# Robot for laser welding cells

**Who and why**
- Integrators who build laser welding cells for sheet-metal shops. They want one machine to bolt down and connect: a six-axis laser welding arm on its own pedestal, with its welding head.
- Volume: 300 a year.

**Work**
- Payload 20 kg at a reach of 1,811 mm, from the turning axis to the wrist centre.
- Wrist loads: 44 N m on axes 4 and 5, 22 N m on axis 6.
- Repeatability ±0.05 mm.
- Speed: at least 150°/s on axes 1 to 3 and 300°/s on axes 4 to 6.
- Travel: axis 1 at least ±150°, wrist bend ±120°, tool turn ±240°.
- Laser power 1 kW. The spot weaves at least 3 mm across, and a camera sees the weld along the beam.
- The operator changes the last protective glass at the cell and can't fit it wrongly.

**Size and mass**
- Pedestal within 600 mm square on the floor.
- Shoulder axis 900 to 1,150 mm above the floor, to suit welding tables.
- Complete machine no more than 420 kg.

**Must fit**
- Concrete floor with M20 anchors.
- Customers' own stands: the arm comes off its pedestal and bolts down with four M16 on a 300 mm square.
- Fibre with QBH plug, bend radius at least 100 mm; 6 mm hoses for water, shield gas and air.
- The cell's controller: six 200 V three-phase amplifiers, 24 V brake outputs, serial encoders.
- Tools fitted later run their lines through forearm and tool flange: a free way of at least 45 mm.

**Environment and safety**
- Weld spatter, metal dust and splashes; IP54 or better.
- Axes hold their load when power fails, and keep their position count.
- An overrun at full speed must not break the arm's structure.

**Design reasoning**

**What the load asks of the shoulder**

I start with the arm stretched level. The 44 N m wrist limit puts a 200 N load 0.22 m from the wrist centre. I divide the reach as 150 mm from J1 to J2, 790 mm of lower arm, then a forearm 835 mm long and offset 250 mm, which is 872 mm along the diagonal. That gives 150 + 790 + 872 = 1,812 mm.

About J2 the load makes 200 × 1.88 = 376 N m. I estimate 700 N m more for the links, so J2 holds about 1,080. About J3 it is 200 × 1.09 = 218 N m, and with the links about 380.

A balancer would relieve J2, but a cycloidal reducer of the RV-125N class is rated at 1,225 N m, so I leave it out. The 3 kW motor gives 9.5 × 161 = 1,530 N m before losses, and its brake holds 12 × 161 = 1,930. J3 has a 1.2 kW motor at 141:1 (4 × 141 = 564) on a reducer rated at 410. That is the thinnest torque margin of the six drives.

J1 carries no gravity torque. With an estimated 250 kg m² at full stretch, its peak of 2,450 N m reaches 195°/s in about 0.35 s. A motor on the J1 axis would be simplest, but it would close the way for the cables. I set it 115 mm aside, driving a 91-tooth gear from 24 teeth into a hollow reducer. A steel pipe of 57 mm bore then carries harness and leads up the middle.

**One lower arm or a fork**

A fork would hold the elbow on both sides, at the price of a second bearing and less room for motors and conduit. A single arm beside the forearm is twisted instead: about 700 N at 160 mm is 112 N m. In a closed box of 120 by 110 mm that is under 1 MPa of shear away from the cable windows, so the single arm wins.

I cast it in ductile iron. In aluminium the same section would bend 2.3 times as far. The far wall is 14 mm and also feeds the pads in casting; the near wall is 8.

**A wrist with a hole through it**

The free way of 45 mm decides the forearm. Motors behind the elbow would need two concentric shafts through J4, just where the lines must pass. I put the two 400 W motors in the forearm beside the passage. They weigh 3.4 kg at about 0.56 m, which costs J3 19 N m. The passage is 50 mm at its narrowest.

J4 also turns round that hole. A single spur pair for 70:1 from 14 teeth of module 0.8 would need a wheel 780 mm across. Two stages, 14:112 and 14:122, give 69.7. The last wheel is split, and four springs of 106 N at 60 mm radius press its halves apart with 25 N m to take up the play.

J5 has a spur pair and a 50:1 hypoid set, 75 in all. J6 has a spur pair, a 15:1 hypoid set and a 2:1 bevel set, 45 in all. After gear losses I count on 75, 60 and 38 N m, against 44, 44 and 22 asked. Crossed roller bearings carry all three axes.

**Why the fibre stays outside**

The obvious place for the fibre is that same hole. But from the J5 axis to the rear mouth of the J6 housing there are only 38 mm. At 120° of bend a line through the middle would turn on 38 / tan 60° = 22 mm, and the fibre needs 100. So fibre, hoses and head leads run in a 40 mm conduit along the outside, gripped on lower arm and forearm, with a bow between. The hole stays free for later tools.

The head hangs on an angle bracket beside the flange. A 60 mm collimating lens, two galvanometer mirrors and a 200 mm focusing lens shape the beam. A swing of 0.25° on the first mirror or 0.5° on the second turns the beam 0.5°, and 200 × tan 0.5° = 1.75 mm each way. The first mirror lets the camera look through. The last glass lies in a keyed drawer, and five air jets blow spatter aside below it.

**Overruns**

J1 ends on two 24 mm pins of soft C45, which bend and are replaced. At full speed they must take 0.5 × 250 × 3.4², about 1,450 J. At 1 kN m each, that bends both by 42°; whether they still catch each other then is to be worked out. J3 has one such pin. J2 meets one-shot dampers that fold at 43 kN, about 0.2 m from its axis: 8.6 kN m. At the lower arm's cable window the section modulus is about 116,000 mm³, so the stress is 74 MPa at the arm's edges and, with a threefold peak, about 100 at the window's corners. Ductile iron yields at about 250.

**The pedestal**

I take 9 kN m of tilt from that crash. A folded box of thick plate could carry it, but a 220 × 10 mm tube does so at 9,000,000 / 331,000 = 27 MPa, and S235 yields at 235. Four ribs stiffen the plates, and a 3 mm skirt closes the outside; I don't count on its strength. The worst anchor sees about 12 kN. Holes of 48 mm in the top plate let a socket down to the anchors.

**How it is made at 300 a year**

Die-casting tools don't pay at this number, and the housings are hollow. Base, turret and lower arm are sand-cast ductile iron; elbow, J4 housing, forearm and wrist are sand-cast A356. All have draft, cored rooms and 3 mm of stock on most machined faces. Pedestal plates, sheet covers and the elbow's cable box are laser-cut S235, bent where needed. Spur gears are hobbed from 16MnCr5 and case-hardened. The J4 shaft and tool flange are turned from 42CrMo4, and the head's blocks are milled from 6061. I buy motors, reducers, hypoid and bevel sets, bearings, seals, dampers, optics and connectors.

**Cables, assembly, service**

One heavy connector on the base brings power and signals. Inside the base, harness and leads lie in slack turns, so that J1 twists about a metre of cable. At J4, flat leads roll in a loop between shaft and housing. Four AA cells keep the encoder counts.

The pedestal is welded, then drilled and its top ground. Base, J1 reducer and turret go together first, then the shoulder drives and lower arm. Forearm and wrist are built on the bench, where peelable shims set the hypoid and bevel gears. Covers, panel and head come last. The stop pins come out with the arm assembled.

**Check against the brief**

- Reach: met, 1,812 mm.
- Payload and wrist moments: the drives' torque is met by calculation except at J3, whose 410 N m is only 8% above my estimate. The links' moment there must be worked out from their weights. Gears and bearings are to be load-tested. The head, about 3 kg with its bracket, counts as payload.
- Repeatability: to be tested, but missed above 25 N m on J4. There the springs give and play returns: 0.09 mm at the wheel's 76 mm radius, so 0.26 mm at 0.22 m. For 44 N m each spring must press with at least 184 N.
- Speed: to be tested. The gearing suits 175 to 195°/s on J1 to J3 and 360 to 550°/s on the wrist, but every motor then runs above 4,000 rpm, J2's at 4,700, and their rated power is at about 3,000. Their torque at speed must be worked out before the test.
- Axis 1: met, ±170°.
- Wrist travel: ±140° and ±270° for the arm itself. Missed with the laser head: beyond 60° of bend it meets the wrist at some tool angles, and its lines allow ±180° of tool turn. The bracket must hold the head further forward, clear of wrist and forearm at every tool angle up to J5's stop; the conduit's mouth must leave its place above the J5 axis, where an upward bend drives the head into it; and the lines need slack for ±240°. The lengths are to be worked out, and the head then loads J4 and J5 more.
- Laser power: the fibre plug is rated at 1 kW; the heating of lenses and mirrors is to be tested.
- Weave: met, 3.5 mm. Camera view: met.
- Glass change: met. One set screw frees the drawer, and it goes home one way only.
- Pedestal: met, 514 mm square. The conduit's slack loop needs floor beside it, where somebody could trip. A saddle that comes in the box, but isn't in the model yet, therefore holds the conduit to the floor at the loop's end, 385 mm from the J1 axis. From there to its holder on the arm it is 2.4 m long, so it can't sweep floor further than that from the saddle. The installation plan has the operator's way marked out beyond this circle and clear of the run to the cabinet. To have its glass changed, the arm stretches away from the saddle, which brings the glass 385 + 1,812 + 247 = 2,444 mm from it.
- Shoulder height: met, 1,009 mm.
- Mass: 378 kg estimated, to be weighed.
- Free way: met, 50 mm. At 120° of wrist bend lines in it turn on about 22 mm, so they must be slim and flexible.
- Floor: the 22 mm holes take M20 anchors; their hold in the buyer's concrete at 12 kN is to be worked out. Stand and hose connections: met, with four M16 on a 300 mm square and 6 mm elbows. The QBH plug fits and the fibre's loop is laid out at 100 mm; its bend at the ends of wrist travel is to be tested.
- Controller: met, with 200 V motors, 24 V brakes and serial encoders. It must correct J6 as J5 moves.
- IP54: missed as it stands. The gear rooms have seals. A flat gasket would part the connector panel from the base's bare metal and call for an earth wire, so a 4 mm sponge cord seals it from a groove round the base's window. But the elbow's cable box is open to the rear, and the cable pipe leads into the base from under a half-open cover. Box and cover must be closed all round, with seals at their leads. A dust and splash test must then prove the whole arm.
- Power failure: brakes on all six axes, met. They hold 1,930 N m at J2 against 1,080, 846 at J3 against 380, and 104, 112 and 67 at the wrist. The cells are changed with the controller on, so that the counts aren't lost.
- Overrun: missed at J1's bearing and at J5, the rest to be tested. The lower arm holds by calculation; turret, elbow, stop sockets and J2's bearing, which takes most of the dampers' 43 kN, need crash tests. J4 to J6 have no mechanical stops, so only the controller's limits guard them. J5 needs a stop past 120° that acts before the head meets the wrist. J4 and J6 turn through more than 360° anyway, so once the head clears the wrist at every tool angle, an overrun there can tear lines but strikes nothing new. J1's bearing is the weak spot. It allows 2,940 N m of tilt in normal starts and twice that in an emergency. J2's planned moves therefore stay at 2,700, but a damper hit at 8.6 kN m exceeds even the emergency value, so the bearing must then be inspected and may need replacing. The dampers must fold below 5,880 / 0.2 = 29 kN, with something in hand for the arm's weight; the longer stroke and its room on the turret are to be worked out.

**Open points**

The model that follows has none of these changes yet, and the sums named are still to be done. All hold up its release:
- for safety: dampers, J1's pins, J5's stop, the conduit's saddle and the sealing of box and cover;
- for the brief's wrist travel: head bracket, conduit and lines;
- for load, speed and repeatability: J3's moment, the motors' torque and J4's springs.

design.py (build123d, millimetres) builds the pieces and their assembly, and ends with product, the parts list, where each made piece names the folder of its shop programs. Its other words: bodies: what moves as one, the first standing still; joins: how the copies of a body hold; joints: a tree, each at 0 in the pose drawn; couples: gears, screws, belts and cables; cables: drawn only; order: each copy with the way it comes from, and how far; show: about six seconds of the product at work; stands: false if it is held, hung or bolted down; mounted: what a wall, door or bench holds; yearly: how many are made in a year; spec: the ratings, loads, sizes and flows of such a product; drives: what moves each axis; tools: tool points with their payload; tolerances: datums, sizes and fits that matter, by piece. Part 1 of 7:

FILE: design.py
"""Six-axis laser welding arm, 20 kg at 1,811 mm, on its pedestal.

Every link has its own frame: forward is -x, up is +z, and the motors lie on the -y side.
"""

import functools
import math
from collections import namedtuple
from dataclasses import dataclass

from build123d import *


# ---- Axes ----
J2_HEIGHT, J2_FORWARD, ARM_LENGTH, ELBOW_OFFSET, FOREARM_LENGTH, FLANGE_REACH = 525, 150, 790, 250, 835, 100
YAW, LEAN, DIP, BEND = 5, 22, 17, 60
WAIST = 90 + YAW  # J1 from the base's front, which is +y
# J5 and J6 are the arm's own: beyond 60 degrees of J5 this head meets the wrist at some angles of J6, which the controller bars, as it does where links meet
RANGES = {"J1": (-170, 170), "J2": (-100, 160), "J3": (-65, 225), "J4": (-200, 200), "J5": (-140, 140), "J6": (-270, 270)}
PASSAGE = 50  # the bore through J4, forearm and wrist

# ---- Shop standards ----
DRAFT = 1.5  # degrees on cast walls
STOCK, PRINT, LEAD_IN = 3, 30, 0.5  # castings' machining stock and core prints; the chamfer of every fit
EDGE_BREAK = 0.4  # cut edges that a hand meets are broken by so much in the programs, or the piece is tumbled
SLIP, SNUG, TIGHT, RUNNING = 0.03, 0.01, 0.01, 0.05  # on the shaft: a pilot's and a hub's clearance, a bearing's press; the gap a side in a bought unit
CUTTER_R = 11  # inside corners of milled seats
GEAR_PRESS, SHIM = 0.02, 0.5  # on the shaft of a gear that is pressed on at the bench; the middle thickness of the shims that set the wrist's gears
SEAL_TRACK = (52, 0.6)  # HRC and depth of the induction-hardened band under the J1 seal, the J4 rear seal and the J6 front seal, which dust reaches
ZERO_MARK = (3, 1.5)  # dimples that face each other at an axis's zero; they find the motor's turn, and its encoder the rest
DRIVEN, CLAMP_GAP, END_PLAY = 0.02, 0.15, 0.3  # holes reamed under a pin; air under a plate that clamps a bearing; float of a shaft between two castings
Thread = namedtuple("Thread", "pitch clear head sink key")  # ISO 261, ISO 273, ISO 4762
M = {3: Thread(0.5, 3.4, 5.5, 6.5, 2.5), 4: Thread(0.7, 4.5, 7, 8, 3), 5: Thread(0.8, 5.5, 8.5, 10, 4), 6: Thread(1, 6.6, 10, 11, 5),
     8: Thread(1.25, 9, 13, 15, 6), 10: Thread(1.5, 11, 16, 18, 8), 12: Thread(1.75, 13.5, 18, 20, 10), 16: Thread(2, 17.5, 24, 26, 14)}
BUTTON = {4: (7.6, 2.2, 2.5), 5: (9.5, 2.75, 3), 6: (10.5, 3.3, 4)}  # ISO 7380: head across, head high, key
LOW_HEAD = (9, 12)  # DIN 7984 M16: head high, key
KEYWAY = {4: (2.5, 1.8), 5: (3, 2.3), 6: (3.5, 2.8), 8: (4, 3.3)}  # DIN 6885: depth in the shaft and in the hub
CORD, GROOVE_W, GROOVE_DEPTH = 2, 2.8, 1.5  # O-rings, squeezed 25%, and their face grooves
O_RINGS = {"J1": 206, "J2": 178, "J3": 126, "J1 carrier": 112, "J2 carrier": 122, "J3 carrier": 85, "Pipe": 66, "Motor": 115, "Cover": 103, "Lens": 26, "Window": 20, "Drawer": 21}  # bores
GREASE_THREAD = (10, 1)  # DIN 906 plugs: each gear room has an inlet and an outlet, on opposite sides of its gears
Clamp = namedtuple("Clamp", "bore height stud engaged")  # a lined ring on a stud
HARNESS_CLAMP, LEAD_CLAMP, LINE_CLAMP, CONDUIT_HOLDER = Clamp(20, 48, 6, 8), Clamp(28, 46, 6, 8), Clamp(18, 36, 5, 8), Clamp(40, 65, 12, 12)  # the conduit's holder seats on a collar
DOWEL, DOWEL_LENGTH, DOWEL_POSITION, WIDE_POSITION, JIG_POSITION = 6, 20, 0.03, 0.05, 0.1  # the wider zones: the foot's dowel holes and seats over 100 across; holes reamed in a jig

# ---- Pedestal ----
PEDESTAL_H, SKIRT_LOW, SKIRT_FOOT, SKIRT_TOP, SKIRT_CORNER, SKIRT_T = 484, 15, 514, 374, 16, 3
SKIRT_BREAK = 0.2  # the skirt fits neither vise nor tumbler: the welder breaks its two open edges with a belt file, as the seams are dressed
PLATE_T, TOP_T, WELD_GAP = 25, 24.7, 0.05  # the top plate is ground flat
COLUMN_D, COLUMN_WALL, RIB_T, RIB_FOOT, RIB_TOP, RIB_RELIEF = 220, 10, 8, 200, 70, 12  # the ribs' corners clear the column's welds
ANCHOR_R, ANCHOR_HOLE, ANCHOR_ACCESS, PLATE_BORE = 142, 22, 48, 160  # M20 anchors, whose 30 mm socket goes through the top plate
FOOT_DOWEL, FOOT_DOWEL_HOLE, FOOT_DOWELS = (12, 30, 11), 12.15, [(110, 150), (-120, -150)]  # across, long, proud: they set the base on the pedestal, one way round only

# ---- Base ----
FOOT, FOOT_T, FOOT_CORNER, FOOT_BOLTS, FOOT_SINK = 343, 22, 10, 300, 9
FOOT_PADS, FOOT_PAD_D, JACK_SCREWS = [(-90, -155), (105, -155), (155, 50)], 36, (320, 210)
BASE_H, CONE_FOOT, CONE_TOP = 230, 340, 298
BASE_WALL, DECK_T, WINDOW_W, WINDOW_Z = 11, 26, 172, (48, 178)  # the window lies behind the panel
BOX_W, BOX_H, BOX_FACE = 264, 204, -150
PIPE_BOSS, EARTH_AT, BASE_CLAMP_AT, TERMINAL = (108, 8), (62, -76), (-8, -92), (6.4, 12, 1, 24)  # under the deck; the earth's ring terminal: hole, across, thick, long
MARK_W, MARK_X, MARK_SEAT = 72, -8, (-32, -12, 208, 226)  # the boss above the panel, and the recess in it: x from, x to, z from, z to
BOX_LEDGE = (146, -128, 36)  # the step at the foot of the box: x and y of its corner, z of its top
MASTER_AT, MASTER_PIN, BASE_LEADS_AT = (126, 50), 8, (-46, -92)  # at J1's zero a pin drops through the turret into the base
PANEL_W, PANEL_Z, PANEL_T, PANEL_INSET = 200, (28, 198), 4, 11
BOX_TAPS = [(-112, 52), (112, 52)]
PANEL_SEAL = (4, 3, 3.5)  # a sponge cord, too soft to bow the panel: across, its groove's depth, and the land between groove and window
INLET_AT, INLET, INLET_CUT, INLET_SCREWS = (-16, 146), (140, 44, 56), (108, 35), (130, 32)  # Han 24B bulkhead housing
INLET_FLANGE, INLET_BACK, BATTERY_LID, BATTERY_NECK, LID_FIELD, LID_EAR = 4, 14, 3, 7, 1.5, 16
BATTERY_AT, BATTERY_BOX, BATTERY_SCREWS, BATTERY_HOLE, CELL_PITCH = (-30, 76), (84, 58, 20), 74, 8, 15.5
HOLDER_SCREWS, HOLDER_FLOOR = [(-37, 20), (37, -20)], 4  # the holder's own screws, under its lid
CELL_D, CELL_LENGTH, CELL_BAY = 14.3, 50.3, 14.6  # IEC LR6
AIR_AT = (72, 140)
BOARD_AT, BOARD, BOARD_SCREWS, BOARD_T, BOARD_CORNER, STANDOFF = (26, 84), (80, 44), (71, 35), 1.6, 2, (4.2, 12)

# ---- Motors, plugs and reducers: catalogue sizes ----
Motor = namedtuple("Motor", "flange plate pilot pilot_h pcd screw shaft shaft_h key length brake rotor cap cap_h")
BIG_MOTOR = Motor(130, 14, 110, 5, 145, 8, 22, 55, 6, 212, 36, 68, 84, 28)
MID_MOTOR = Motor(122, 12, 110, 5, 145, 8, 19, 40, 6, 145, 34, 64, 78, 38)
SMALL_MOTOR = Motor(60, 6, 50, 3, 70, 4, 11, 23, 4, 90, 20, 32, 52, 18)
SHAFT_TAP, SMALL_SHAFT_TAP, SHAFT_COLLAR, END_WASHER, PINION_WASHER = 6, 4, 3, (6.6, 28, 5), (4.3, 14, 2)
CAP_FOOT, CAP_LUG, BRAKE_PLUG = (5, 6), (12, 4), (18, 1)  # an encoder cap's foot: wide, high; its lugs: across, screw; the seam of the small brake's round cover
Plug = namedtuple("Plug", "thread pitch stub d height reach socket")  # elbows; socket: the height of the boss that takes it
MAIN_PLUG, POWER_PLUG, SIGNAL_PLUG = Plug(26, 1, 7, 34, 42, 50, 8), Plug(20, 1, 7, 30, 42, 48, 8), Plug(12, 1, 6, 18, 30, 36, 6)
SMALL_POWER_PLUG, SMALL_PLUG, HARNESS_PLUG = Plug(12, 1, 6, 15, 8, 22, 1), Plug(8, 1, 4, 10, 6, 15, 2), Plug(28, 1, 7, 34, 0, 36, 0)  # IEC 61076-2-111 M12 and -104 M8
HOSE_ELBOW, KNIFE_ELBOW, BREATHER = Plug(5, 0.8, 4, 11, 11, 15, 0), Plug(16, 1.5, 7, 20, 11, 20, 0), Plug(10, 1, 7, 20, 13, 34, 0)
AIR_UNION, UNION_HOLE, UNION_NUT, UNION_COLLET, AIR_HOSE = Plug(16, 1, 13, 19, 6, 24, 16), 16.5, (19, 5), 3, (8, 6)  # a bulkhead union has a socket at each end; the hose: outside, bore
Reducer = namedtuple("Reducer", "d length case spigot carrier case_pcd case_screw case_grip carrier_pcd carrier_screw bore nose")
J1_REDUCER = Reducer(250, 75, 66, 200, 180, 226, 10, 44, 142, 12, 84, 250)
J2_REDUCER = Reducer(224, 89, 80, 170, 182, 203, 10, 44, 150, 12, 38, 208)
J3_REDUCER = Reducer(160, 70, 62, 120, 128, 145, 6, 28, 104, 8, 34, 150)
SPIGOT_H, CASE_SCREWS, CARRIER_SCREWS, J1_CARRIER_GRIP = 6, 12, 9, 20
J1_SEAM = (10, 1, 0.5)  # round the J1 case, where its seal ring starts: from the lower edge, wide, deep
CASE_LUGS, CASE_LUG = (15, 45), (22, 118, 18)  # on the J2 case, between its screws, in degrees forward of upright; wide, radius of the top, long. The first has the zero mark
J1_RATIO, J2_RATIO, J3_RATIO, J5_HYPOID, J6_HYPOID, J6_BEVEL = 36.75, 161, 141, 50, 15, 2

# ---- Spur gears ----
Gear = namedtuple("Gear", "module teeth width shift")
J1_PINION, CENTRE_GEAR = Gear(2, 24, 22, 0), Gear(2, 91, 18, 0)
J4_PINION, J4_FIRST = Gear(0.8, 14, 12, 0.3), Gear(0.8, 112, 10, -0.3)
J4_SECOND, J4_WHEEL, J4_SCISSOR = Gear(1.25, 14, 27, 0.3), Gear(1.25, 122, 13, -0.3), Gear(1.25, 122, 12, -0.3)
WRIST_PINION, WRIST_WHEEL = Gear(1, 22, 10, 0), Gear(1, 33, 10, 0)
BACKLASH, PRESSURE_ANGLE = 0.04, 20

# ---- J1 and turret ----
TURRET_Z, TURRET_D, TURRET_RIM, TURRET_DECK, DECK_D, TIER_D, TIER_Z = 302, 248, 324, 352, 204, 184, 392
GEAR_ROOM_D, GEAR_ROOM_Z, TIER_ROOM_D, TIER_ROOM_Z = 192, 342, 136, 374
CENTRE_GEAR_Z, CENTRE_GEAR_PCD, SLEEVE_FLANGE, SLEEVE_BORE = 320, 104, 118, 70
PIPE_D, PIPE_BORE, PIPE_FLANGE, PIPE_FLANGE_T, PIPE_PCD, PIPE_TOP = 65, 57, 100, 6, 84, 387
PIPE_BUSH, TURRET_LEADS_AT = (52, 16, 4, 0.2), (-30, -32)  # the bush that rounds the pipe's rim: bore, deep, high, press; the clamp of the J1 and J2 leads
PIPE_HARNESS, PIPE_LEADS = (13, -6), (-11, 4)  # where the harness and those leads lie in the pipe
J1_SEAL = (65, 85, 8)  # DIN 3760
J1_PINION_Z, J1_PINION_HUB, PINION_ROOM_D = 318, (38, 378), 60
MOTOR_PAD_W, MOTOR_PAD_Z, PINION_BOSS_W = 136, 364, 80
LUGS_X, LUG_W, LUG_Y, LUG_Z, LUG_BOSS = (-73, 47), 38, -150, (312, 346), (-26, 340, 26)
REAR_BLOCK = (96, 142, 318, 350, 100)  # x from, x to, z from, z to, y to
J2_WALL_Y, J2_WALL_D, J2_MOTOR_SEAT = (-26, 16), 226, 184
J2_ROOM_D, J2_ROOM_FLOOR, MOTOR_CORE = 150, -2, 104  # the grease room behind the reducer
J2_PORT, PORT_BOSS, PORT_WAY = (-266, 2, 551), 22, 6  # its inlet passes between two case screws
TURRET_TOP = [(-84, -198), (110, -198), (110, 114), (-22, 114), (-22, -47), (-84, -47)]  # the machined top: x, y
WEB = [(-256, 490), (-226, 356), (-204, 316), (-100, 306), (-60, 340), (-44, 490)]  # the wall under J2: x, z
# Post and dog meet just past 170 degrees. At full speed they bend and take the blow. Both slip into their sockets and are renewed on the assembled arm, the post at J1 = -75
J1_STOP_R, J1_STOP_BOSS, STOP_PIN, DOG_LUG, DOG_BUFFER = 156, 64, (24, 50, 56), (52, 62, 23), (23.2, 27, 38)  # pin: across, seated, free; lug: wide, high, beyond the pin
PIN_SCREW, PIN_TAP, PIN_WEB, POST_SET_SCREW = 10, 20, 10, (8, 12)  # the thread in a stop's end draws it home or pulls it out, and the web under that screw; size and length of the post's set screw
PIN_FLAT = (140, 194)  # over this flat on the base's rim, at J1 = 90, the dog drops out of its socket: y, z of its foot
STOP_SCREW, GREASE_OUTLET, TURRET_CLAMP_AT = 16, (20, 49), (-7, 52)
# J2 meets a crash damper 3 degrees past each end: its urethane face takes 150 J, then its steel tube folds at 43 kN for up to 30 mm. Of these 1,400 J, full speed, load and gravity use 1,070
DAMPER, DAMPER_TUBE, DAMPER_STUD = (40, 67, 16), (36, 2, 4), (10, 16)  # across, high, its face's height; across, wall, end plates; size, long
FRONT_STOP, REAR_STOP, STOP_Y, STOP_LUG, FRONT_BLOCK = (-126, 326), 45, 76, 44, (-157, 48)  # the dampers' seats: x and z; x. The block beside the front one: x, y to
TURRET_TAPS = [(128, 22), (128, 78), (-140, 32), (-80, -116)]  # for the user's equipment
COVER_T, COVER_X, COVER_Y, COVER_KNEE, COVER_TOP, COVER_FRONT, COVER_SLOPE, COVER_FOOT = 2, 73, (-32, 56), 472, 542, -12, 20, 16
COVER_SCREWS, COVER_SIDE_FOOT = [(83, -10), (83, 18), (30, -41.5)], 14

# ---- Lower arm ----
ARM_NEAR, ARM_PARTING, ARM_FAR, ARM_HUB_FAR, HUB_FACE, HUB_PILOT, HUB_FLOOR = 105, 120, 215, (158, 134), 100, 5, (130, 122)
ARM_W, LOW_HUB_D, TOP_HUB_D, ARM_WAIST, ARM_RAMPS, ARM_EDGE = 120, 224, 168, (225, 680), (20, 220, 682, 835), 13
# The far wall is 14 thick from hub to hub, so that the hubs' risers feed its pads and bosses; the other walls are 8
ARM_ROOM = [(128, 76, 113, 174), (160, 66, 113, 183), (186, 60, 137, 190), (224, 51, 137, 200), (250, 51, 113, 201), (668, 51, 113, 201), (712, 56, 113, 183)]  # z, half width, y from, y to
ARM_WINDOWS, ARM_WINDOW, ARM_COVER, ARM_COVER_T, ARM_COVER_Y, ARM_COVER_SCREWS = (300, 596), (54, 92), (84, 128), 3, 217, (68, 112)
HARNESS_D, SLEEVE_D = 20, 28  # bare and in its sleeve
GLAND, GLAND_NUT, GLAND_HOLE = Plug(40, 1.5, 10, 50, 18, 0, 0), (46, 5), 40.5  # split glands grip the sleeve at both ends of each loop; the harness's plug passes their holes
HOLDER_FACE, HOLDER_AT, HOLDER_SEAT, HOLDER_WALL = -57, (186, 580), 24, 14  # the conduit's holder, on a milled flat of the arm's front
ARM_EARTH_AT, ARM_EARTH_BOSS, ARM_MARK_R = (0, 412), 22, 126  # the arm's earth screw; the radius of its J2 zero mark
LOW_DISH_D, TOP_DISH_D, GREASE_ROOM_DEPTH, GREASE_PCD = 178, 126, 6, 44
STOP_BOSS_Z, STOP_BOSS_X, STOP_BOSS_D, STOP_BOSS_FACE, J2_STOP = 205, (-36, 4), 40, 97, (38, 35)
J2_SPIGOT, STOP_THREAD = (28, 10), 29  # the striker's spigot takes the dampers' force off its screw; that screw's thread, under the spigot's seat
TOP_LUG = (-44, 36, 676, 700, 91)  # x from, x to, z from, z to, y of its face
MARK_BLOCK, J3_MARK = (6, 30, 679, 697, 85), 12  # the same, of the block on it; the J3 zero marks, in degrees behind the arm's middle

# ---- Elbow casing and J4 housing ----
J3_WALL_Y, J3_WALL_D, J3_SIDE = (-15, 35), 168, (-170, 10, 100, 104)  # its machined side: x and z of the front end, half its width, top
HOOD = [(-121, 128), (-70, 125), (-30, 118), (28, 118), (90, 70), (94, -72)]  # the guard's outer line: x, z
HOOD_INSIDE = [(-121, 100), (-72, 110), (-32, 103), (23, 103), (75, 63), (79, -72)]
HOOD_Y, HOOD_TIP_Y, HOOD_BOSSES, HOOD_BOSS_D = (-62, 22), -12, [(-32, 116), (18, 116)], 19
NECK = [(-148, 165), (-148, 48), (-60, -55), (86, -60), (84, 66), (26, 112), (-92, 122), (-120, 140), (-120, 165)]  # x, z
NECK_WEB, NECK_WEB_Y = [(-148, 107), (-148, 163), (-117, 163), (-108, 153), (-56, 122), (-72, 110)], (-62, 52)  # the swelling that backs J4's gear room and carries the forearm
NECK_PAD = (-141, -125, 106, 130, -100)  # on the gear room's side: x from, x to, z from, z to, y of its face
# J3's stop meets the arm's top lug 2 degrees past each end. Like J1's it is made to bend, at 1 kN m (17 kN, above the drive's 10): full speed and load (232 J) bend it 13 degrees, and it is renewed
J3_STOP, J3_SPIGOT, J3_STOP_BOSS, J3_BUFFER, J3_STOP_R, J3_STOP_ANGLE = (24, 67), (30, 52), 64, (23.2, 40, 12), 104, 168  # across and long: its shank and its spigot
J3_PORT = (0, 3, -90)  # the grease inlet on the motor's side
# With the forearm level and J2 at 2 degrees the arm's centre of mass hangs 0.73 m plumb under this seat for an M16 swivel hoist ring, and the sling rises free
LIFT_AT, LIFT_SEAT, LIFT_THREAD = (-7, 2), (38, 116, 11), (16, 28)  # x and y; across, z of its face, cut down by; size, deep
J4_REAR, J4_SPLIT, J4_MOTOR_FACE, J4_SHOULDER, J4_FRONT = -114, -150, -176, -198, -248
J4_OUTLINE = [(0, 98), (44, 96), (100, 42), (100, -38), (52, -90), (24, -100), (20, -150), (0, -158), (-78, -156), (-100, -112), (-100, 38), (-44, 96)]  # y, z about J4
J4_CHIN, J4_BARREL, J4_BACK = -96, (170, 138), (-117, -91)  # the casing's back below the eight-sided face: x, and z of the step
J4_PAD, J4_EAR, J4_RIDGES = (-126, -164, -82, -22, -108), (-174, -22, 22, -106), ([(-40, 95), (26, 94)], 12, -166)  # pads for the user's equipment
J4_TRAIN, J4_ROOM_D, J4_FLOOR, J4_WHEEL_ROOM = 20, 162, -126, -180  # the gear train leans 20 degrees to the motor side
J4_PCD, J4_LOBE_SCREWS, J4_DOWELS = 188, [(-87, -103), (4, -140)], [(91, 0), (-90, -62)]
J4_BEARING, J4_FRONT_SEAL, J4_REAR_SEAL = (70, 100, 13), (80, 100, 8), (58, 76, 7)  # bore, outside, width
# At J4's peak torque the countershaft's rear ball bearing carries 1.0 kN (C0 2.0) and its needle bearing 1.6 (C0 8.5); the needle bearing beyond the pinion takes 0.3 of the first mesh's 0.4 off the motor
COUNTER_REAR, COUNTER_FRONT, PINION_BEARING, CUP_END = (10, 26, 8), (14, 20, 12), (8, 12, 8), 1  # the countershaft's is closed at its end
J4_RING, J4_RING_PCD, J4_RING_SCREWS, J4_NUT, J4_DRAIN = (92, 128, 5), 112, 12, (65, 2, 85, 12), (-168, -18)
# The wrist's leads are flat, 1.8 thick: 12 wide for power and brake, 7 for an encoder. They roll in two layers, on 7.6 thicknesses or more, between this bore and the shaft
CABLE_ROOM, J4_WAIST, LEAD_T, LEAD_X, LEAD_LOOP, LEAD_EXIT = (124, -220), 58, 1.8, {"brake": -227, "encoder": -237.5}, 65, -135
V_RING, J4_MARKS = (119.2, 134, 10.5), ((-240, 71.5), (-272, 62))  # it shuts the leads' room; x and z of the zero marks
J4_WHEEL_X, J4_FIRST_X, J4_WHEEL_BORE, J4_WHEEL_HUB, COUNTER_SEAT, COUNTER_BODY = -158, -129, 68, 78, 12, 14
# The scissor wheel turns free on the J4 wheel's spigot, behind the locknut. Four springs of 106 N, each half in a pocket of either wheel, press the two against opposite flanks of the pinion with 25 N m, and give way to runout and wear
# They are wound up 2.5 mm and held by a pin through both wheels' rigging holes, until the countershaft is in
SCISSOR_SPIGOT, SCISSOR_FLOAT, SCISSOR_RECESS, SCISSOR_SET = (80, 4.5), 0.1, 100, 0.09  # the last: the backlash taken up, along the pitch circle
Coil = namedtuple("Coil", "wire outer coils free fitted")
SCISSOR_SPRING, SPRING_R, SPRING_COUNT, SPRING_PLAY, SPRING_POCKET, RIGGING_HOLE = Coil(1.6, 8, 6, 20, 17.5), 60, 4, 0.2, 25, 5
J4_FLANGE, J4_FLANGE_PCD, J4_CABLE_ENTRY, LEAD_GROMMET = (120, -249, -263), 98, (-231, 48), (20, 21.5, 10, 25, 3)  # the grommet: hole, free, deep, lip, thick
J4_CABLE_HOLE, J4_CABLE_R, LEAD_SLOT = 20, 45, (12.2, 7.6)  # a lead's straight plug passes this hole and the entry; a grommet grips the leads in each
SADDLE_AT, SADDLE, SADDLE_FOOT, SADDLE_SQUEEZE = -90, (52, 22, 27), 7, 0.2  # it clamps them on the shaft, where their bend never rolls: outer radius, wide, long
J4_SPIGOT, J4_ENTRY_PAD = (60, 5), (32, -246, -68)  # the pad round the cable entry: square, x of its end, z of its face
SMALL_HUB, J4_NECK = 19, (9, 10)  # pinions on the small motors' shafts
ELBOW_BOX_X, ELBOW_BOX_Z, ELBOW_BOX_NEAR, ELBOW_BOX_T = (-266, -132), (-44, 102), -116, 3
ELBOW_BOX_SCREWS, ELBOW_BOX_BOSS = [(-139, 80), (-114, 80), (-139, 44)], (-102, 28, 92)  # their boss: x to, z from, z to
HARNESS_ENTRY, JUNCTION, JUNCTION_AT, JUNCTION_SCREWS = (-205, -5), (60, 44, 56), (-205, -50), 44
AIR_OUTLET_AT = (-240, 56)  # the user's air, on the box's far wall

# ---- Forearm: rows of x, near y, far y, half height, near corner, far corner ----
SEAM, MOTOR_PLATE_T = -611, 8
FOREARM_ROWS = [(-260, -61, 61, 61, 58, 58), (-290, -66, 60, 63, 54, 57), (-330, -84, 55, 68, 44, 53), (-375, -103, 47, 72, 36, 50),
                (-430, -111, 40, 73, 31, 47), (-520, -112, 37, 73, 30, 45), (-614, -112, 37, 72, 30, 45)]
FOREARM_ROOM = [(-285, -57, 53, 55, 47, 50), (-330, -74, 48, 61, 38, 46), (-375, -83, 40, 65, 30, 43), (-430, -89, 33, 66, 26, 40), (-490, -93, 30, 66, 24, 38), (-586, -93, 30, 65, 24, 38)]
LID_SEAT, LID_END, LID_ROOM, LID_GRIP = -97, (-368, -440, 26), (-470, 41, -108), 6  # its rear end: x of tip and shoulder, half height; room: x, half height, y
LID_WINDOW, LID_SCREWS = (-420, -598, 45), [(-402, 28), (-402, -28), (-500, 56), (-500, -56), (-582, 56), (-582, -56)]
WRIST_MOTORS = {"J5": (-57.5, 31), "J6": (-60.5, -31)}  # y, z
MOTOR_ROOM = (-93, -25, 64, 14)  # y from, y to, half height, depth of its square mouth
SEAM_SCREWS, SEAM_DOWELS = [(-15, 56), (-15, -56), (18, 36), (18, -36)], [(2, 47), (2, -47)]
SEAM_LUG, SEAM_LUG_SCREWS = (12, 16), [(-102.5, 7), (-102.5, -7)]  # long, half high
CLAMP_AT, CLAMP_LENGTH, CLAMP_WALL, CLAMP_TILT, CONDUIT_D = (-372, 70, 90), 104, 5, 14, 40
CLAMP_PAD, CLAMP_PAD_Y, CLAMP_FOOT, CLAMP_PITCH = (50, 48, 75), 2, 8, (30, 28)  # long, wide, z of its face; four screws
CLAMP_SLIT, CLAMP_EAR, SLIT_PITCH, SLIT_WASHER, SLIT_NUT = 2, (14, 14, 84), 60, (5.3, 10, 1), (8, 4.7, 6.2)  # two screws close the slit under the clamp; its ears: thick together, high, long
CLAMP_SLEEVE = (M[5].clear, 7.5, 12, 1)  # bore, outside, flange, its thickness: steel sleeves take the screws' load off the plastic
LINER, LINER_WALL, LINER_SEAT, LINER_PLAY = 55, 2.5, 5, 0.2  # the centre pipe shuts the passage off from the motors' room

# ---- Wrist, about the point where its axes meet ----
WRIST_INNER, WRIST_BLOCK, NOSE_D, NOSE_FACE = -53, 158, 136, -102
WRIST_ROWS = [(219, -112, 72, 30), (150, -111, 71, 31), (70, -107, 68, 30), (0, -103, 66, 26)]  # x, near y, half height, corner
CHEEK_RECESS, CHEEK_SLOT = (78, 159, 58, -67), (182, 11, -100)  # x from, x to, half height, y of the floor; x to, half height, floor
J5_BEARING, J5_BEARING_Y, J5_OUTER_PCD, J5_INNER_PCD, J5_HOLES, J5_ROOM_D = (55, 120, 15), -55, 105, 65, 8, 96  # RU85G
HYPOID_D, HYPOID_TEETH_D, HYPOID_PINION, HYPOID_T = 92, 74, (13, 16, 42), 8  # pinion: across, from x, to x
SHAFT_FRONT_BEARING, SHAFT_REAR_BEARING, SHAFT_FRONT_X, SPUR_FLOOR, SHAFT_ROOM_D, NEEDLE_PRESS = (16, 22, 16), (12, 32, 15.9), 48, 193, 20, 0.03
KEEPER, KEEPER_PCD, KEEPER_EAR, KEEPER_TURN, WHEEL_WASHER = (27, 38, 5), 41, 11, 125, (4.3, 16, 3)  # they take the hypoid pinions' thrust, 3 kN at peak torque
WRIST_COVER, WRIST_COVER_PCD, WRIST_COVER_FLAT, FILLER_AT = (134, 22), 119, 84, (2, -40)
J5_SEAL, J5_PILOT, WRIST_DRAIN_Y, J5_MARKS_Y, J6_PORT_X = (75, 94, 4.5), 2.5, -94, (-61, -34), -45  # the J5 wheel's pilot enters the bearing's bore
SHIMS = {"Pinion": (12.1, 18), "Cross shaft": (20.1, 26), "Cross bearing": (30, 41.8), "J5 wheel": (55.2, 74), "Bevel wheel": (60.1, 68)}  # bore, outside
J6_HOUSING, J6_HOUSING_X, J6_CORNER, J6_BOSS_D = 100, (-78, 38), 8, 81
J6_BEARING, CROSS_BEARING, J6_FRONT_SEAL, J6_REAR_SEAL = (60, 90, 13), (20, 42, 16), (65, 80, 8), (56, 72, 8)
OUTBOARD_BEARING, OUTBOARD_PRESS, COVER_PILOT = (35, 42, 12), 0.05, (98, 3, 12)  # an HK3512 in an R7 seat of the cover carries the cross shaft's outer end; the cover's pilot: across, long, depth of its bore
J6_ROOM_D, J6_ROOM_END, SEAL_PLATE_T, SEAL_PLATE_SCREWS = 84, 0, 11, 80
BEVEL_RING, BEVEL_PINION = (82, 72, -27), (38, -33, -43)  # across, hub, back of the rim; across, y of toe and heel
TOOL_FLANGE, TOOL_PCD, TOOL_PIN = (84, 10), 72, (5, 12)  # the circle of an ISO 9409-1-50 flange would break into the passage
FLANGE_NUT, NUT_SLOT, BEVEL_TOE = (58, 1, 64, 12), (5, 2.5), 16  # M58 x 1, across, long: it clamps the keyed bevel wheel, its shim and the bearing against the flange's shoulder

# ---- Laser head, in the wrist's frame: the beam leaves along -x ----
BRACKET, BRACKET_W, BRACKET_PILOT, BRACKET_FRONT = (60, 150, 10), 92, 2, 105  # an angle section: legs and wall
BEAM_Z, FIBRE_Y, BEAM_Y, MIRROR_X = 141, -26, -6, -178
HEAD_X, HEAD_Y, HEAD_DEPTH = (-205, -108), (-51, 19), 66
HEAD_SCREWS = [(-124, -36), (-124, 8), (-148, -36), (-148, 8)]
HEAD_DOWELS, BLOCK_DOWEL, BLOCK_DOWEL_AT = [(-136, -36), (-136, 8)], (3, 10), (19, 8)  # two dowels in each joint of the head
LENS, WINDOW, APERTURE, OPTIC_PLAY, SEAT_RELIEF, OPTIC_SEAL = (30, 5), (24, 2), 18, 0.1, 0.3, 1.6  # quartz optics, each under an O-ring squeezed to this height
COLLIMATOR, COLLIMATOR_FLANGE, COLLIMATOR_PILOT, COLLIMATOR_PCD = (34, 36), (50, 8), (36, 3), 43
FOCUS_BLOCK, WINDOW_BLOCK, JET_FRAME, BLOCK_SCREWS = (50, 38), (45, 30), (45, 62), 35  # square, long
HEAD_EDGE, JET_CORNER = 2, 2
DRAWER, JET_WINDOW, AIR_KNIFE, JETS = (28, 8), (27, 6, 30), (45, 22, 20), (1, 5, 3)  # the frame's window: wide, from, to; the jets: across, count, pitch
# The cross jet blows through a window that is open on all four sides. Under a baffle, a vented gap keeps its suction off the gas sleeve's mouth
JET_SIDES, JET_VENT, VENT_HOLES = 8, (33, 42), (8, 3, 10)  # the side windows start here; the gap: from, to; its holes: across, count, pitch
DRAWER_KEY, DRAWER_FACE, DRAWER_GROOVE, DRAWER_RAMP, KNOB = 10, (40, 8), (25.2, 1), 1.7, (4, 16, 9.5, 6)  # a cut corner and a face plate let it go home one way only
DRAWER_RELIEF = (2.3, 1.5)  # in the face plate's inner corners: radius, and its centre from each face
NOZZLE, FINE_THREAD = (24, 10, 68, 8), (20, 1, 10)  # root, tip, long, orifice, with the focus 7 beyond it; M20 x 1 and its length
# The wobbled beam goes through the sleeve, whose bore narrows with it, and the shield gas round it to the tip
GAS_SLEEVE, GAS_SLEEVE_COLLAR, GAS_SLEEVE_PRESS = (14, 5.5, 40), (16, 1.5), 0.04  # its seat, across and long, and its length
GAS_TUBE, GAS_TAPER = (13, 11, 26), (12, 9.5, 24.5)  # wide, narrow, and where the narrow part begins
GALVO, GALVO_GAP, MIRROR, WOBBLE = (20, 34), 11, (17, 12, 1.5), (0.25, 0.5)  # degrees that each mirror swings in work, which move the spot 1.75 each way
GALVO_COLLAR, GALVO_FLAT = (26, 25, 3), 1  # across, from, thick: it sets the depth, and the flat under the set screw the angle; the driver's offset centres the spot
CAMERA_ARM, CAMERA, CAMERA_FOOT, CAMERA_SCREWS = (68, 44, 36), (38, 40), 6, [(-194, BEAM_Z - 24), (-194, BEAM_Z + 24)]
FIBRE_PLUG, FIBRE_TIP = [(32, 22), (22, 38), (15, 48)], (10, 9)  # QBH: lands of d, up to; the way of the beam, and the height of the fibre's tip, which lies 60 behind the lens
# The plug's spigot slides in the collimator. The ring on its thread sets the depth, 2 each way, which moves the focus 22; a set screw locks it
PLUG_SPIGOT, FOCUS_RING, FOCUS_TRAVEL, FOCUS_SET = (18, 18), (20, 1, 32, 6), 2, (4, 8, 24)  # across, long; thread, pitch, across, thick; the screw: size, length, height
PLUG_JACKET, PLUG_PORTS = (14, 22, 4, 18), {"+Y": 15, "-X": 7}  # the water's room in the plug: bore, outside, from, to; its ports: side, height
WATER_AT, LINE_CLAMP_AT = (-144, BEAM_Z + 20), (-114, 4)  # the clamp takes the pull of hoses and leads off their fittings


# ======== Places ========

WAYS = {"+X": Vector(1, 0, 0), "-X": Vector(-1, 0, 0), "+Y": Vector(0, 1, 0), "-Y": Vector(0, -1, 0), "+Z": Vector(0, 0, 1), "-Z": Vector(0, 0, -1)}


def across(way, level):
    """The sketch plane square to a way. Its two coordinates are the other two axes, in order: y z, x z or x y."""
    return {"X": Plane.YZ.offset(level), "Y": Plane.XZ.offset(-level), "Z": Plane.XY.offset(level)}[way[1]]


def spot(way, level, at=(0, 0), turn=0):
    """A place on that plane, with z along the way."""
    plane = across(way, level)
    return Plane(plane.from_local_coords(at), x_dir=plane.x_dir, z_dir=WAYS[way]).location * Rot(0, 0, turn)


def below(way, level, depth):
    return level - depth if way[0] == "+" else level + depth


def polar(radius, angle, centre=(0, 0)):
    return centre[0] + radius * math.cos(math.radians(angle)), centre[1] + radius * math.sin(math.radians(angle))


def ring(pcd, count, start=0, centre=(0, 0)):
    return [polar(pcd / 2, start + 360 * k / count, centre) for k in range(count)]


def corners(w, h, centre=(0, 0)):
    return [(centre[0] + u * w / 2, centre[1] + v * h / 2) for u, v in ((1, 1), (-1, 1), (-1, -1), (1, -1))]


# ======== Sketches and basic features ========

def polygon(points, radius=0):
    with BuildSketch(mode=Mode.PRIVATE) as sketch:
        with BuildLine():
            Polyline(*points, close=True)
        make_face()
        if radius:
            fillet(sketch.vertices(), radius)
    return sketch.sketch


def rectangle(u0, u1, v0, v1, radius=0):
    return polygon(corners(abs(u1 - u0), abs(v1 - v0), ((u0 + u1) / 2, (v0 + v1) / 2)), radius)


def octagon_points(w, h, corner, at=(0, 0)):
    a, b = w / 2, h / 2
    return [(at[0] + u, at[1] + v) for u, v in ((a, b - corner), (a - corner, b), (corner - a, b), (-a, b - corner), (-a, corner - b), (corner - a, -b), (a - corner, -b), (a, corner - b))]


def octagon(flats, corner=None, at=(0, 0)):
    """A square with its corners cut; regular, if no corner is given."""
    return polygon(octagon_points(flats, flats, corner or flats * (1 - math.tan(math.pi / 8)) / 2, at))


def discs(*circles):
    """Circles (d, at) run together; with more than one, their waists stay sharp."""
    with BuildSketch(mode=Mode.PRIVATE) as sketch:
        for d, at in circles:
            with Locations(at):
                Circle(d / 2)
    return sketch.sketch


def stadium(a, b, d):
    with BuildSketch(mode=Mode.PRIVATE) as sketch:
        with Locations(((a[0] + b[0]) / 2, (a[1] + b[1]) / 2)):
            SlotCenterToCenter(math.dist(a, b), d, rotation=math.degrees(math.atan2(b[1] - a[1], b[0] - a[0])))
    return sketch.sketch


def prism(outline, axis, start, end, draft=0, mode=Mode.ADD):
    """Extrudes an outline along an axis; with draft it narrows toward the end."""
    plane = across("+" + axis, start)
    way = WAYS[("+" if end > start else "-") + axis]
    faces = [face if face.normal_at().dot(way) > 0 else -face for face in (plane * outline).faces()]
    return extrude(faces, abs(end - start), taper=draft, mode=mode)


def parted(outline, near, far, parting=0, draft=DRAFT):
    """An outline drawn both ways along y from a mould's parting."""
    for end in (near, far):
        if end != parting:
            prism(outline, "Y", parting, end, draft)


def rod(d, axis, start, end, at=(0, 0), mode=Mode.ADD, draft=0):
    way = ("+" if end > start else "-") + axis
    taper = 2 * abs(end - start) * math.tan(math.radians(draft))
    return spin([(0, 0), (d / 2, 0), ((d - taper) / 2, abs(end - start)), (0, abs(end - start))], spot(way, start, at), mode)


def spin(profile, place=Location(), mode=Mode.ADD):
    """Revolves a profile of (radius, height) about the z axis of a place."""
    points = [p for p, q in zip(profile, [*profile[1:], profile[0]]) if math.dist(p, q) > 1e-6]
    face = Face(Wire.make_polygon([(r, 0, z) for r, z in points]))
    return revolve(place * face, Axis(place.position, Plane(place).z_dir), mode=mode)


def steps(start, *lands, inside=False):
    """The line of a turned face from a height on, through lands of (d, up to), with a lead-in on each outer corner."""
    side, line = -1 if inside else 1, []
    sizes = [d / 2 for d, _ in lands]
    for k, (d, end) in enumerate(lands):
        r, rise = d / 2, math.copysign(LEAD_IN, end - start)
        opens = k == 0 or side * (r - sizes[k - 1]) > LEAD_IN
        closes = k == len(lands) - 1 or side * (r - sizes[k + 1]) > LEAD_IN
        line += [(r - side * LEAD_IN, start), (r, start + rise)] if opens else [(r, start)]
        line += [(r, end - rise), (r - side * LEAD_IN, end)] if closes else [(r, end)]
        start = end
    return line


@dataclass(frozen=True)
class Turned:
    """A round piece on the z axis: its outer and inner line, both rising."""
    outside: list
    inside: list = ()

    @property
    def profile(self):
        (_, low), (_, high) = self.outside[0], self.outside[-1]
        return [*self.outside, *(self.inside[::-1] or [(0, high), (0, low)])]


# ======== Machined features: each lies at a level on the side that faces a way ========

@dataclass(frozen=True)
class Flat:
    """A face from which the stock is taken, with nothing standing round it."""
    name: str
    way: str
    level: float
    outline: Sketch
    over: float = STOCK + 4

    def cut(self):
        prism(self.outline, self.way[1], self.level, below(self.way, self.level, -self.over), mode=Mode.SUBTRACT)


@dataclass(frozen=True)
class Pocket:
    """A recess with upright walls; its outline may run out over the piece's edge."""
    name: str
    way: str
    level: float
    outline: Sketch
    depth: float

    def cut(self):
        prism(self.outline, self.way[1], self.level, below(self.way, self.level, self.depth), mode=Mode.SUBTRACT)


@dataclass(frozen=True)
class Bore:
    """A round recess; a fit is H7 and has a lead-in. cored: what is open there already."""
    name: str
    way: str
    level: float
    d: float
    depth: float
    at: tuple = (0, 0)
    fit: bool = False
    cored: float = 0

    def cut(self):
        r, lead = self.d / 2, LEAD_IN * self.fit
        spin([(0, 0), (r + lead, 0), (r, -lead), (r, -self.depth), (0, -self.depth)], spot(self.way, self.level, self.at), Mode.SUBTRACT)


@dataclass(frozen=True)
class Spigot:
    """A pilot that is left standing when the metal round it is cut away."""
    name: str
    way: str
    level: float
    d: float
    depth: float
    clear: float
    at: tuple = (0, 0)

    def cut(self):
        r, out = self.d / 2, self.clear / 2
        spin([(r - LEAD_IN, 0), (out, 0), (out, -self.depth), (r, -self.depth), (r, -LEAD_IN)], spot(self.way, self.level, self.at), Mode.SUBTRACT)


@dataclass(frozen=True)
class Groove:
    """The face groove of an O-ring of this bore."""
    name: str
    way: str
    level: float
    bore: float
    at: tuple = (0, 0)

    def cut(self):
        near, far = (self.bore + CORD - GROOVE_W) / 2, (self.bore + CORD + GROOVE_W) / 2
        spin([(near, 0), (far, 0), (far, -GROOVE_DEPTH), (near, -GROOVE_DEPTH)], spot(self.way, self.level, self.at), Mode.SUBTRACT)

    @property
    def seat(self):
        return spot(self.way, below(self.way, self.level, GROOVE_DEPTH / 2), self.at)


@dataclass(frozen=True)
class Undercut:
    """A groove in the wall of a bore, with its floor at a depth."""
    name: str
    way: str
    level: float
    d: float
    width: float
    depth: float
    at: tuple = (0, 0)

    def cut(self):
        floor = below(self.way, self.level, self.depth)
        rod(self.d, self.way[1], floor, below(self.way, floor, -self.width), self.at, Mode.SUBTRACT)


@dataclass(frozen=True)
class Holes:
    """Drilled holes. A blind thread has its core drilled four pitches deeper; sink is a counterbore's (d, depth); flat: the drill has no point; bored: a boring head does the reamer's work."""
    name: str
    way: str
    level: float
    points: list
    d: float
    depth: float
    through: bool = False
    pitch: float = 0
    reamed: bool = False
    sink: tuple = (0, 0)
    flat: bool = False
    bored: bool = False

    @property
    def core(self):
        """Diameter and depth of the drilled hole."""
        if self.reamed:
            return round(self.d, 1) - (0.2 if self.d <= 13 else 0.25), self.depth + (0 if self.through else 0.6)
        return round(self.d - self.pitch + 0.01, 1), self.depth + (0 if self.through else math.ceil(4 * self.pitch))

    def cut(self):
        (sink_d, sink_depth), (core_d, core_depth) = self.sink, self.core
        mouth = [(sink_d / 2, 0), (sink_d / 2, -sink_depth)] if sink_d else []
        tail = [(core_d / 2, -self.depth), (core_d / 2, -core_depth)] if core_depth > self.depth else []
        hole = spin([(0, 0), *mouth, (self.d / 2, -sink_depth), (self.d / 2, -self.depth), *tail, (0, -core_depth)], mode=Mode.PRIVATE)
        add([spot(self.way, self.level, at) * hole for at in self.points], mode=Mode.SUBTRACT)

    def seats(self, lift=0):
        """Where the heads of its screws bear."""
        return [spot(self.way, below(self.way, self.level, self.sink[1] - lift), at) for at in self.points]

    @property
    def threads(self):
        ends = [[spot(self.way, below(self.way, self.level, depth), at).position for depth in (self.sink[1], self.depth)] for at in self.points]
        return [{"male": False, "d": self.d, "pitch": self.pitch, "from": a, "to": b} for a, b in ends]


def tapped(name, way, level, points, size, depth, through=False):
    return Holes(name, way, level, points, size, depth, through, M[size].pitch)


def clearance(name, way, level, points, size, depth, sunk=0):
    return Holes(name, way, level, points, M[size].clear, depth, True, sink=(M[size].sink, sunk) if sunk else (0, 0))


def grease_ports(name, way, level, points, depth, through=True):
    return Holes(name, way, level, points, GREASE_THREAD[0], depth, through, GREASE_THREAD[1])


def deep_port(name, way, level, at, length):
    """A grease plug's thread, and the narrower way from it to its room."""
    return [grease_ports(name, way, level, [at], 10, False), Holes(f"way of the {name}", way, level, [at], PORT_WAY, length, True)]


def zero_mark(way, level, at):
    return Holes("zero mark", way, level, [at], *ZERO_MARK)


def dowelled(way, level, points, depth, through=False, d=DOWEL - DRIVEN):
    """A dowel is driven into a hole that is reamed under its size, and slips into one that is over."""
    return Holes("dowel holes", way, level, points, d, depth, through, reamed=True)


def machine(cuts):
    for feature in cuts:
        feature.cut()


def named(cuts, name):
    return next(feature for feature in cuts if feature.name == name)


# ======== Sheet metal ========

class Wall:
    """A flat wall of a bent piece: its outline and cut-outs lie on its underside, and its flanges hang on it."""
    K = 0.38

    def __init__(self, t, outline, place=Location(), flat=Location(), cuts=()):
        self.t, self.outline, self.place, self.flat, self.cuts, self.flanges = t, outline, place, flat, list(cuts), []

    def flange(self, a, b, angle, outline, cuts=()):
        """Bends a further wall off the edge a to b, with the metal to its left; up if the angle is positive.
        The new wall's x runs from b to a and its y away from the bend, whose inner radius is one thickness."""
        edge = Pos(*b) * Rot(0, 0, math.degrees(math.atan2(a[1] - b[1], a[0] - b[0])))
        axis = 2 * self.t if angle > 0 else -self.t
        allowance = math.radians(abs(angle)) * (1 + self.K) * self.t
        wall = Wall(self.t, outline, self.place * edge * Pos(0, 0, axis) * Rot(angle, 0, 0) * Pos(0, 0, -axis), self.flat * edge * Pos(0, allowance), cuts)
        self.flanges.append((edge, math.dist(a, b), angle, axis, allowance, wall))
        return wall

    def build(self):
        face = Face(Wire.make_polygon(self.outline), [cut.wire() for cut in self.cuts])
        extrude(self.place * face, self.t, dir=Plane(self.place).z_dir)
        for edge, length, angle, axis, _, wall in self.flanges:
            root = self.place * edge
            section = Face(Wire.make_polygon([(0, 0, 0), (length, 0, 0), (length, 0, self.t), (0, 0, self.t)]))
            revolve(root * section, Axis((root * Pos(0, 0, axis)).position, Plane(root).x_dir * math.copysign(1, angle)), abs(angle))
            wall.build()


def setback(t, angle=90):
    """From the outer corner of a bend to where the wall is flat."""
    return 2 * t * math.tan(math.radians(angle) / 2)


# ======== Gears ========

def pitch_d(gear):
    return gear.module * gear.teeth

def tip_d(gear):
    return gear.module * (gear.teeth + 2 + 2 * gear.shift)


def centres(pinion, wheel):
    return (pitch_d(pinion) + pitch_d(wheel)) / 2


def gear_outline(gear):
    """Involute teeth, the first centred on +x."""
    alpha = math.radians(PRESSURE_ANGLE)
    base, tip = pitch_d(gear) / 2 * math.cos(alpha), tip_d(gear) / 2
    root = tip - 2.25 * gear.module
    thick = (math.pi / 2 + 2 * gear.shift * math.tan(alpha) - BACKLASH) / gear.teeth + math.tan(alpha) - alpha

    def flank(r, centre, side):
        roll = math.acos(min(base / r, 1))
        return polar(r, centre + side * math.degrees(thick - math.tan(roll) + roll))

    start, edges, pitch = max(base, root), [], 360 / gear.teeth
    radii = (start, start + 0.45 * (tip - start), tip)
    for centre in (k * pitch for k in range(gear.teeth)):
        rise, fall = [flank(r, centre, -1) for r in radii], [flank(r, centre, 1) for r in radii[::-1]]
        gap = [fall[-1], flank(root, centre, 1), flank(root, centre + pitch, -1), flank(start, centre + pitch, -1)]
        edges += [Edge.make_three_point_arc(*rise), Edge.make_line(rise[-1], fall[0]), Edge.make_three_point_arc(*fall)]
        edges += [Edge.make_line(a, b) for a, b in zip(gap, gap[1:]) if math.dist(a, b) > 1e-6]
    return Face(Wire(edges))


def teeth(gear, start):
    """Cuts the gaps into a blank, from a height on."""
    gaps = Face(Wire.make_circle(tip_d(gear) / 2 + 1), [gear_outline(gear).outer_wire()])
    prism(gaps, "Z", start, start + gear.width, mode=Mode.SUBTRACT)


def keyway(bore, key, start, end):
    prism(rectangle(0, bore / 2 + KEYWAY[key][1], -key / 2, key / 2), "Z", start, end, mode=Mode.SUBTRACT)


Key = namedtuple("Key", "shaft width start length")


def keyseat(shaft, width, start, length):
    """The seat of a round-ended key on the +x side of a shaft."""
    return Pocket("keyseat", "+X", shaft / 2, stadium((0, start + width / 2), (0, start + length - width / 2), width), KEYWAY[width][0])


def hub_bore(bore, start, end):
    return steps(start, (bore, end), inside=True)


def wheel_blank(gear, hub, nose, length, bore):
    """Teeth from z = 0, then a hub that narrows to its nose, so that it bears on a bearing's inner ring only."""
    tip = tip_d(gear) / 2
    return Turned([(tip, 0), (tip, gear.width), (hub / 2, gear.width), (hub / 2, length - 1), (nose / 2, length)], bore)


def meshing(gear, tooth, toward, mate):
    """The angle of the mate's first tooth, when the gear's is at an angle and the mate lies toward another."""
    return toward + 180 - (0.5 - (toward - tooth) * gear.teeth / 360 % 1) * 360 / mate.teeth


# ======== Pedestal ========

SKIRT_SLOPE = (SKIRT_FOOT - SKIRT_TOP) / 2 / (PEDESTAL_H - SKIRT_LOW)
COLUMN_H = PEDESTAL_H - PLATE_T - TOP_T
ANCHORS = ring(2 * ANCHOR_R, 4)


def skirt_room(z):
    """The outline that fits into the skirt at a height."""
    inset = SKIRT_T * math.hypot(1, SKIRT_SLOPE) + WELD_GAP
    return octagon(round(SKIRT_FOOT - 2 * (SKIRT_SLOPE * (z - SKIRT_LOW) + inset), 1), SKIRT_CORNER)


def make_floor_plate():
    with BuildPart() as part:
        prism(skirt_room(PLATE_T), "Z", 0, PLATE_T)
        prism(discs((PLATE_BORE, (0, 0)), *((ANCHOR_HOLE, at) for at in ANCHORS)), "Z", 0, PLATE_T, mode=Mode.SUBTRACT)
    return part.part


TOP_PLATE_CUTS = [tapped("base bolts", "+Z", PLATE_T, corners(FOOT_BOLTS, FOOT_BOLTS), 16, PLATE_T, True), dowelled("+Z", PLATE_T, FOOT_DOWELS, PLATE_T, True, FOOT_DOWEL[0] - DRIVEN)]


@functools.cache
def top_plate_blank():
    with BuildPart() as part:
        prism(skirt_room(PEDESTAL_H), "Z", 0, PLATE_T)
        prism(discs((PLATE_BORE, (0, 0)), *((ANCHOR_ACCESS, at) for at in ANCHORS)), "Z", 0, PLATE_T, mode=Mode.SUBTRACT)
    return part.part


def make_top_plate():
    with BuildPart() as part:
        add(top_plate_blank())
        machine(TOP_PLATE_CUTS)
        split(bisect_by=Plane.XY.offset(TOP_T), keep=Keep.BOTTOM)
    return part.part


def make_column():
    with BuildPart() as part:
        rod(COLUMN_D, "Z", 0, COLUMN_H)
        rod(COLUMN_D - 2 * COLUMN_WALL, "Z", 0, COLUMN_H, mode=Mode.SUBTRACT)
    return part.part


def make_rib():
    with BuildPart() as part:
        prism(polygon([(RIB_RELIEF, 0), (RIB_FOOT, 0), (RIB_FOOT, RIB_RELIEF), (RIB_TOP, COLUMN_H), (RIB_RELIEF, COLUMN_H), (0, COLUMN_H - RIB_RELIEF), (0, RIB_RELIEF)]), "Z", 0, RIB_T)
    return part.part


def skirt_walls():
    """Half the skirt: two sides with the cut corner between them, and half a corner at each end. The outside is the underside."""
    low, top, corner = SKIRT_FOOT / 2 - SKIRT_CORNER, SKIRT_TOP / 2 - SKIRT_CORNER, SKIRT_CORNER * math.sqrt(2)
    height = (PEDESTAL_H - SKIRT_LOW) * math.hypot(1, SKIRT_SLOPE)
    edge, splay = math.hypot(height, low - top), math.atan2(low - top, height)
    side, cut = Vector(1, 0, SKIRT_SLOPE), Vector(1, 1, 2 * SKIRT_SLOPE)
    angle = side.get_angle(cut)
    back = setback(SKIRT_T, angle)
    low, top = low - back / math.cos(splay), top - back / math.cos(splay)
    strip = lambda width: [(0, 0), (edge, 0), (edge, width), (0, width)]
    place = Plane((0, -SKIRT_FOOT / 2, SKIRT_LOW), x_dir=(-1, 0, 0), z_dir=(0, 1, -SKIRT_SLOPE)).location
    first = Wall(SKIRT_T, [(-low, 0), (low, 0), (top, height), (-top, height)], place)
    first.flange((low, 0), (top, height), angle, strip(corner / 2 - back))
    middle = first.flange((-top, height), (-low, 0), angle, strip(corner - 2 * back))
    far_low, far_top = (2 * low * math.sin(splay), 2 * low * math.cos(splay)), (edge + 2 * top * math.sin(splay), 2 * top * math.cos(splay))
    second = middle.flange((edge, corner - 2 * back), (0, corner - 2 * back), angle, [(0, 0), (edge, 0), far_top, far_low])
    second.flange(far_top, far_low, angle, strip(corner / 2 - back))
    return first


def make_skirt():
    with BuildPart() as part:
        skirt_walls().build()
        rims = (SKIRT_TOP, SKIRT_CORNER - SKIRT_BREAK, PEDESTAL_H, 1), (SKIRT_FOOT, SKIRT_CORNER, SKIRT_LOW, -1)  # at the top the corner strips stand a little higher
        for width, corner, level, outward in rims:  # the outer edge of each rim is broken
            with BuildSketch(mode=Mode.PRIVATE) as rim:
                add(polygon(octagon_points(width, width, corner), 2 * SKIRT_T))
                offset(amount=1 - SKIRT_BREAK)
            with BuildPart(mode=Mode.SUBTRACT):
                prism(polygon(corners(2 * width, 2 * width)), "Z", level - outward, level + outward)
                prism(rim.sketch, "Z", level - outward, level + outward, 45, Mode.SUBTRACT)
    return part.part


# ======== Base ========

J1_CARRIER_Z = TURRET_Z - J1_REDUCER.length
PIPE_Z = J1_CARRIER_Z - PIPE_FLANGE_T - 5.5
PANEL_MIDDLE = (0, sum(PANEL_Z) / 2)
PANEL_SCREWS = corners(PANEL_W - 2 * PANEL_INSET, PANEL_Z[1] - PANEL_Z[0] - 2 * PANEL_INSET, PANEL_MIDDLE)
J1_CARRIER_POINTS = ring(J1_REDUCER.carrier_pcd, CARRIER_SCREWS)
BOX_FRONT, BOX_CORNER = BOX_FACE - STOCK - 6, 16  # as cast, at the foot of its draft
PANEL_LEDGE = FOOT_T + 4  # the milled face ends here, so that the cutters clear the foot's pads
BASE_REACH, CEILING, POST_SET_Z = J1_STOP_R + J1_STOP_BOSS / 2 + 2, BASE_H - DECK_T, BASE_H - STOP_PIN[1] / 2


def panel_groove(play=0):
    """The band round the window behind the panel that takes the panel's seal."""
    wide, _, land = PANEL_SEAL
    outer, inner = (rectangle(-WINDOW_W / 2 - grow, WINDOW_W / 2 + grow, WINDOW_Z[0] - grow, WINDOW_Z[1] + grow, 12 + grow) for grow in (land + wide - play, land + play))
    return outer - inner


BASE_CUTS = [
    Flat("underside", "-Z", 0, rectangle(-BASE_REACH, FOOT / 2 + 5, -FOOT / 2 - 5, FOOT / 2 + 5)),
    Flat("top", "+Z", BASE_H, rectangle(-BASE_REACH, CONE_FOOT / 2, -CONE_FOOT / 2, CONE_FOOT / 2)),
    Pocket("panel face", "-Y", BOX_FACE - 12, rectangle(-BOX_W / 2 - 12, BOX_W / 2 + 12, PANEL_LEDGE, BASE_H + 24, 12), 12),
    Pocket("recess in the boss", "-Y", BOX_FACE, rectangle(*MARK_SEAT, 5.5), 1),
    Bore("pilot of the J1 carrier", "+Z", BASE_H, J1_REDUCER.carrier, BASE_H - J1_CARRIER_Z, fit=True, cored=PIPE_BORE),
    Bore("seat of the pipe", "+Z", J1_CARRIER_Z, PIPE_FLANGE, J1_CARRIER_Z - PIPE_Z, fit=True, cored=PIPE_BORE),
    Groove("carrier O-ring", "+Z", J1_CARRIER_Z, O_RINGS["J1 carrier"]),
    Groove("pipe O-ring", "+Z", PIPE_Z, O_RINGS["Pipe"]),
    tapped("pipe screws", "+Z", PIPE_Z, ring(PIPE_PCD, 4, 45), 5, 11.5),
    tapped("earth screw", "-Z", CEILING, [EARTH_AT], 6, 11),
    tapped("harness clamp", "-Z", CEILING, [BASE_CLAMP_AT], HARNESS_CLAMP.stud, HARNESS_CLAMP.engaged + 2),
    clearance("carrier screws", "-Z", CEILING - 1, J1_CARRIER_POINTS, 12, DECK_T + 1, J1_CARRIER_Z - J1_CARRIER_GRIP - CEILING + 1),
    clearance("foot bolts", "+Z", FOOT_T + 1, corners(FOOT_BOLTS, FOOT_BOLTS), 16, FOOT_T + 1, FOOT_SINK + 1),
    tapped("jack screws", "+Z", FOOT_T, corners(*JACK_SCREWS), 12, FOOT_T + STOCK, True),
    Bore("J1 stop", "+Z", BASE_H, *STOP_PIN[:2], (-J1_STOP_R, 0), True),
    tapped("set screw of the post", "-X", -J1_STOP_R - J1_STOP_BOSS / 2, [(0, POST_SET_Z)], POST_SET_SCREW[0], (J1_STOP_BOSS - STOP_PIN[0]) / 2 + 1, True),
    Pocket("flat for the dog", "+Z", BASE_H, rectangle(-80, 80, PIN_FLAT[0], PIN_FLAT[0] + 24, CUTTER_R), BASE_H - PIN_FLAT[1]),
    Holes("mastering hole", "+Z", BASE_H, [(MASTER_AT[1], -MASTER_AT[0])], MASTER_PIN, 10, reamed=True),
    Holes("dowel holes", "-Z", 0, FOOT_DOWELS, FOOT_DOWEL_HOLE, FOOT_DOWEL[2] + 1, reamed=True, bored=True),
    tapped("lead clamp", "-Z", CEILING, [BASE_LEADS_AT], LEAD_CLAMP.stud, LEAD_CLAMP.engaged + 2),
    *deep_port("J1 drain", "-Z", CEILING - PIPE_BOSS[1], (PIPE_PCD / 2, 0), PIPE_Z - CEILING + PIPE_BOSS[1]),
    tapped("panel screws", "-Y", BOX_FACE, PANEL_SCREWS, 6, 11),
    Pocket("groove of the panel seal", "-Y", BOX_FACE, panel_groove(), PANEL_SEAL[1]),
    tapped("outside earth screws", "-Y", BOX_FACE, BOX_TAPS, 8, 10),
]
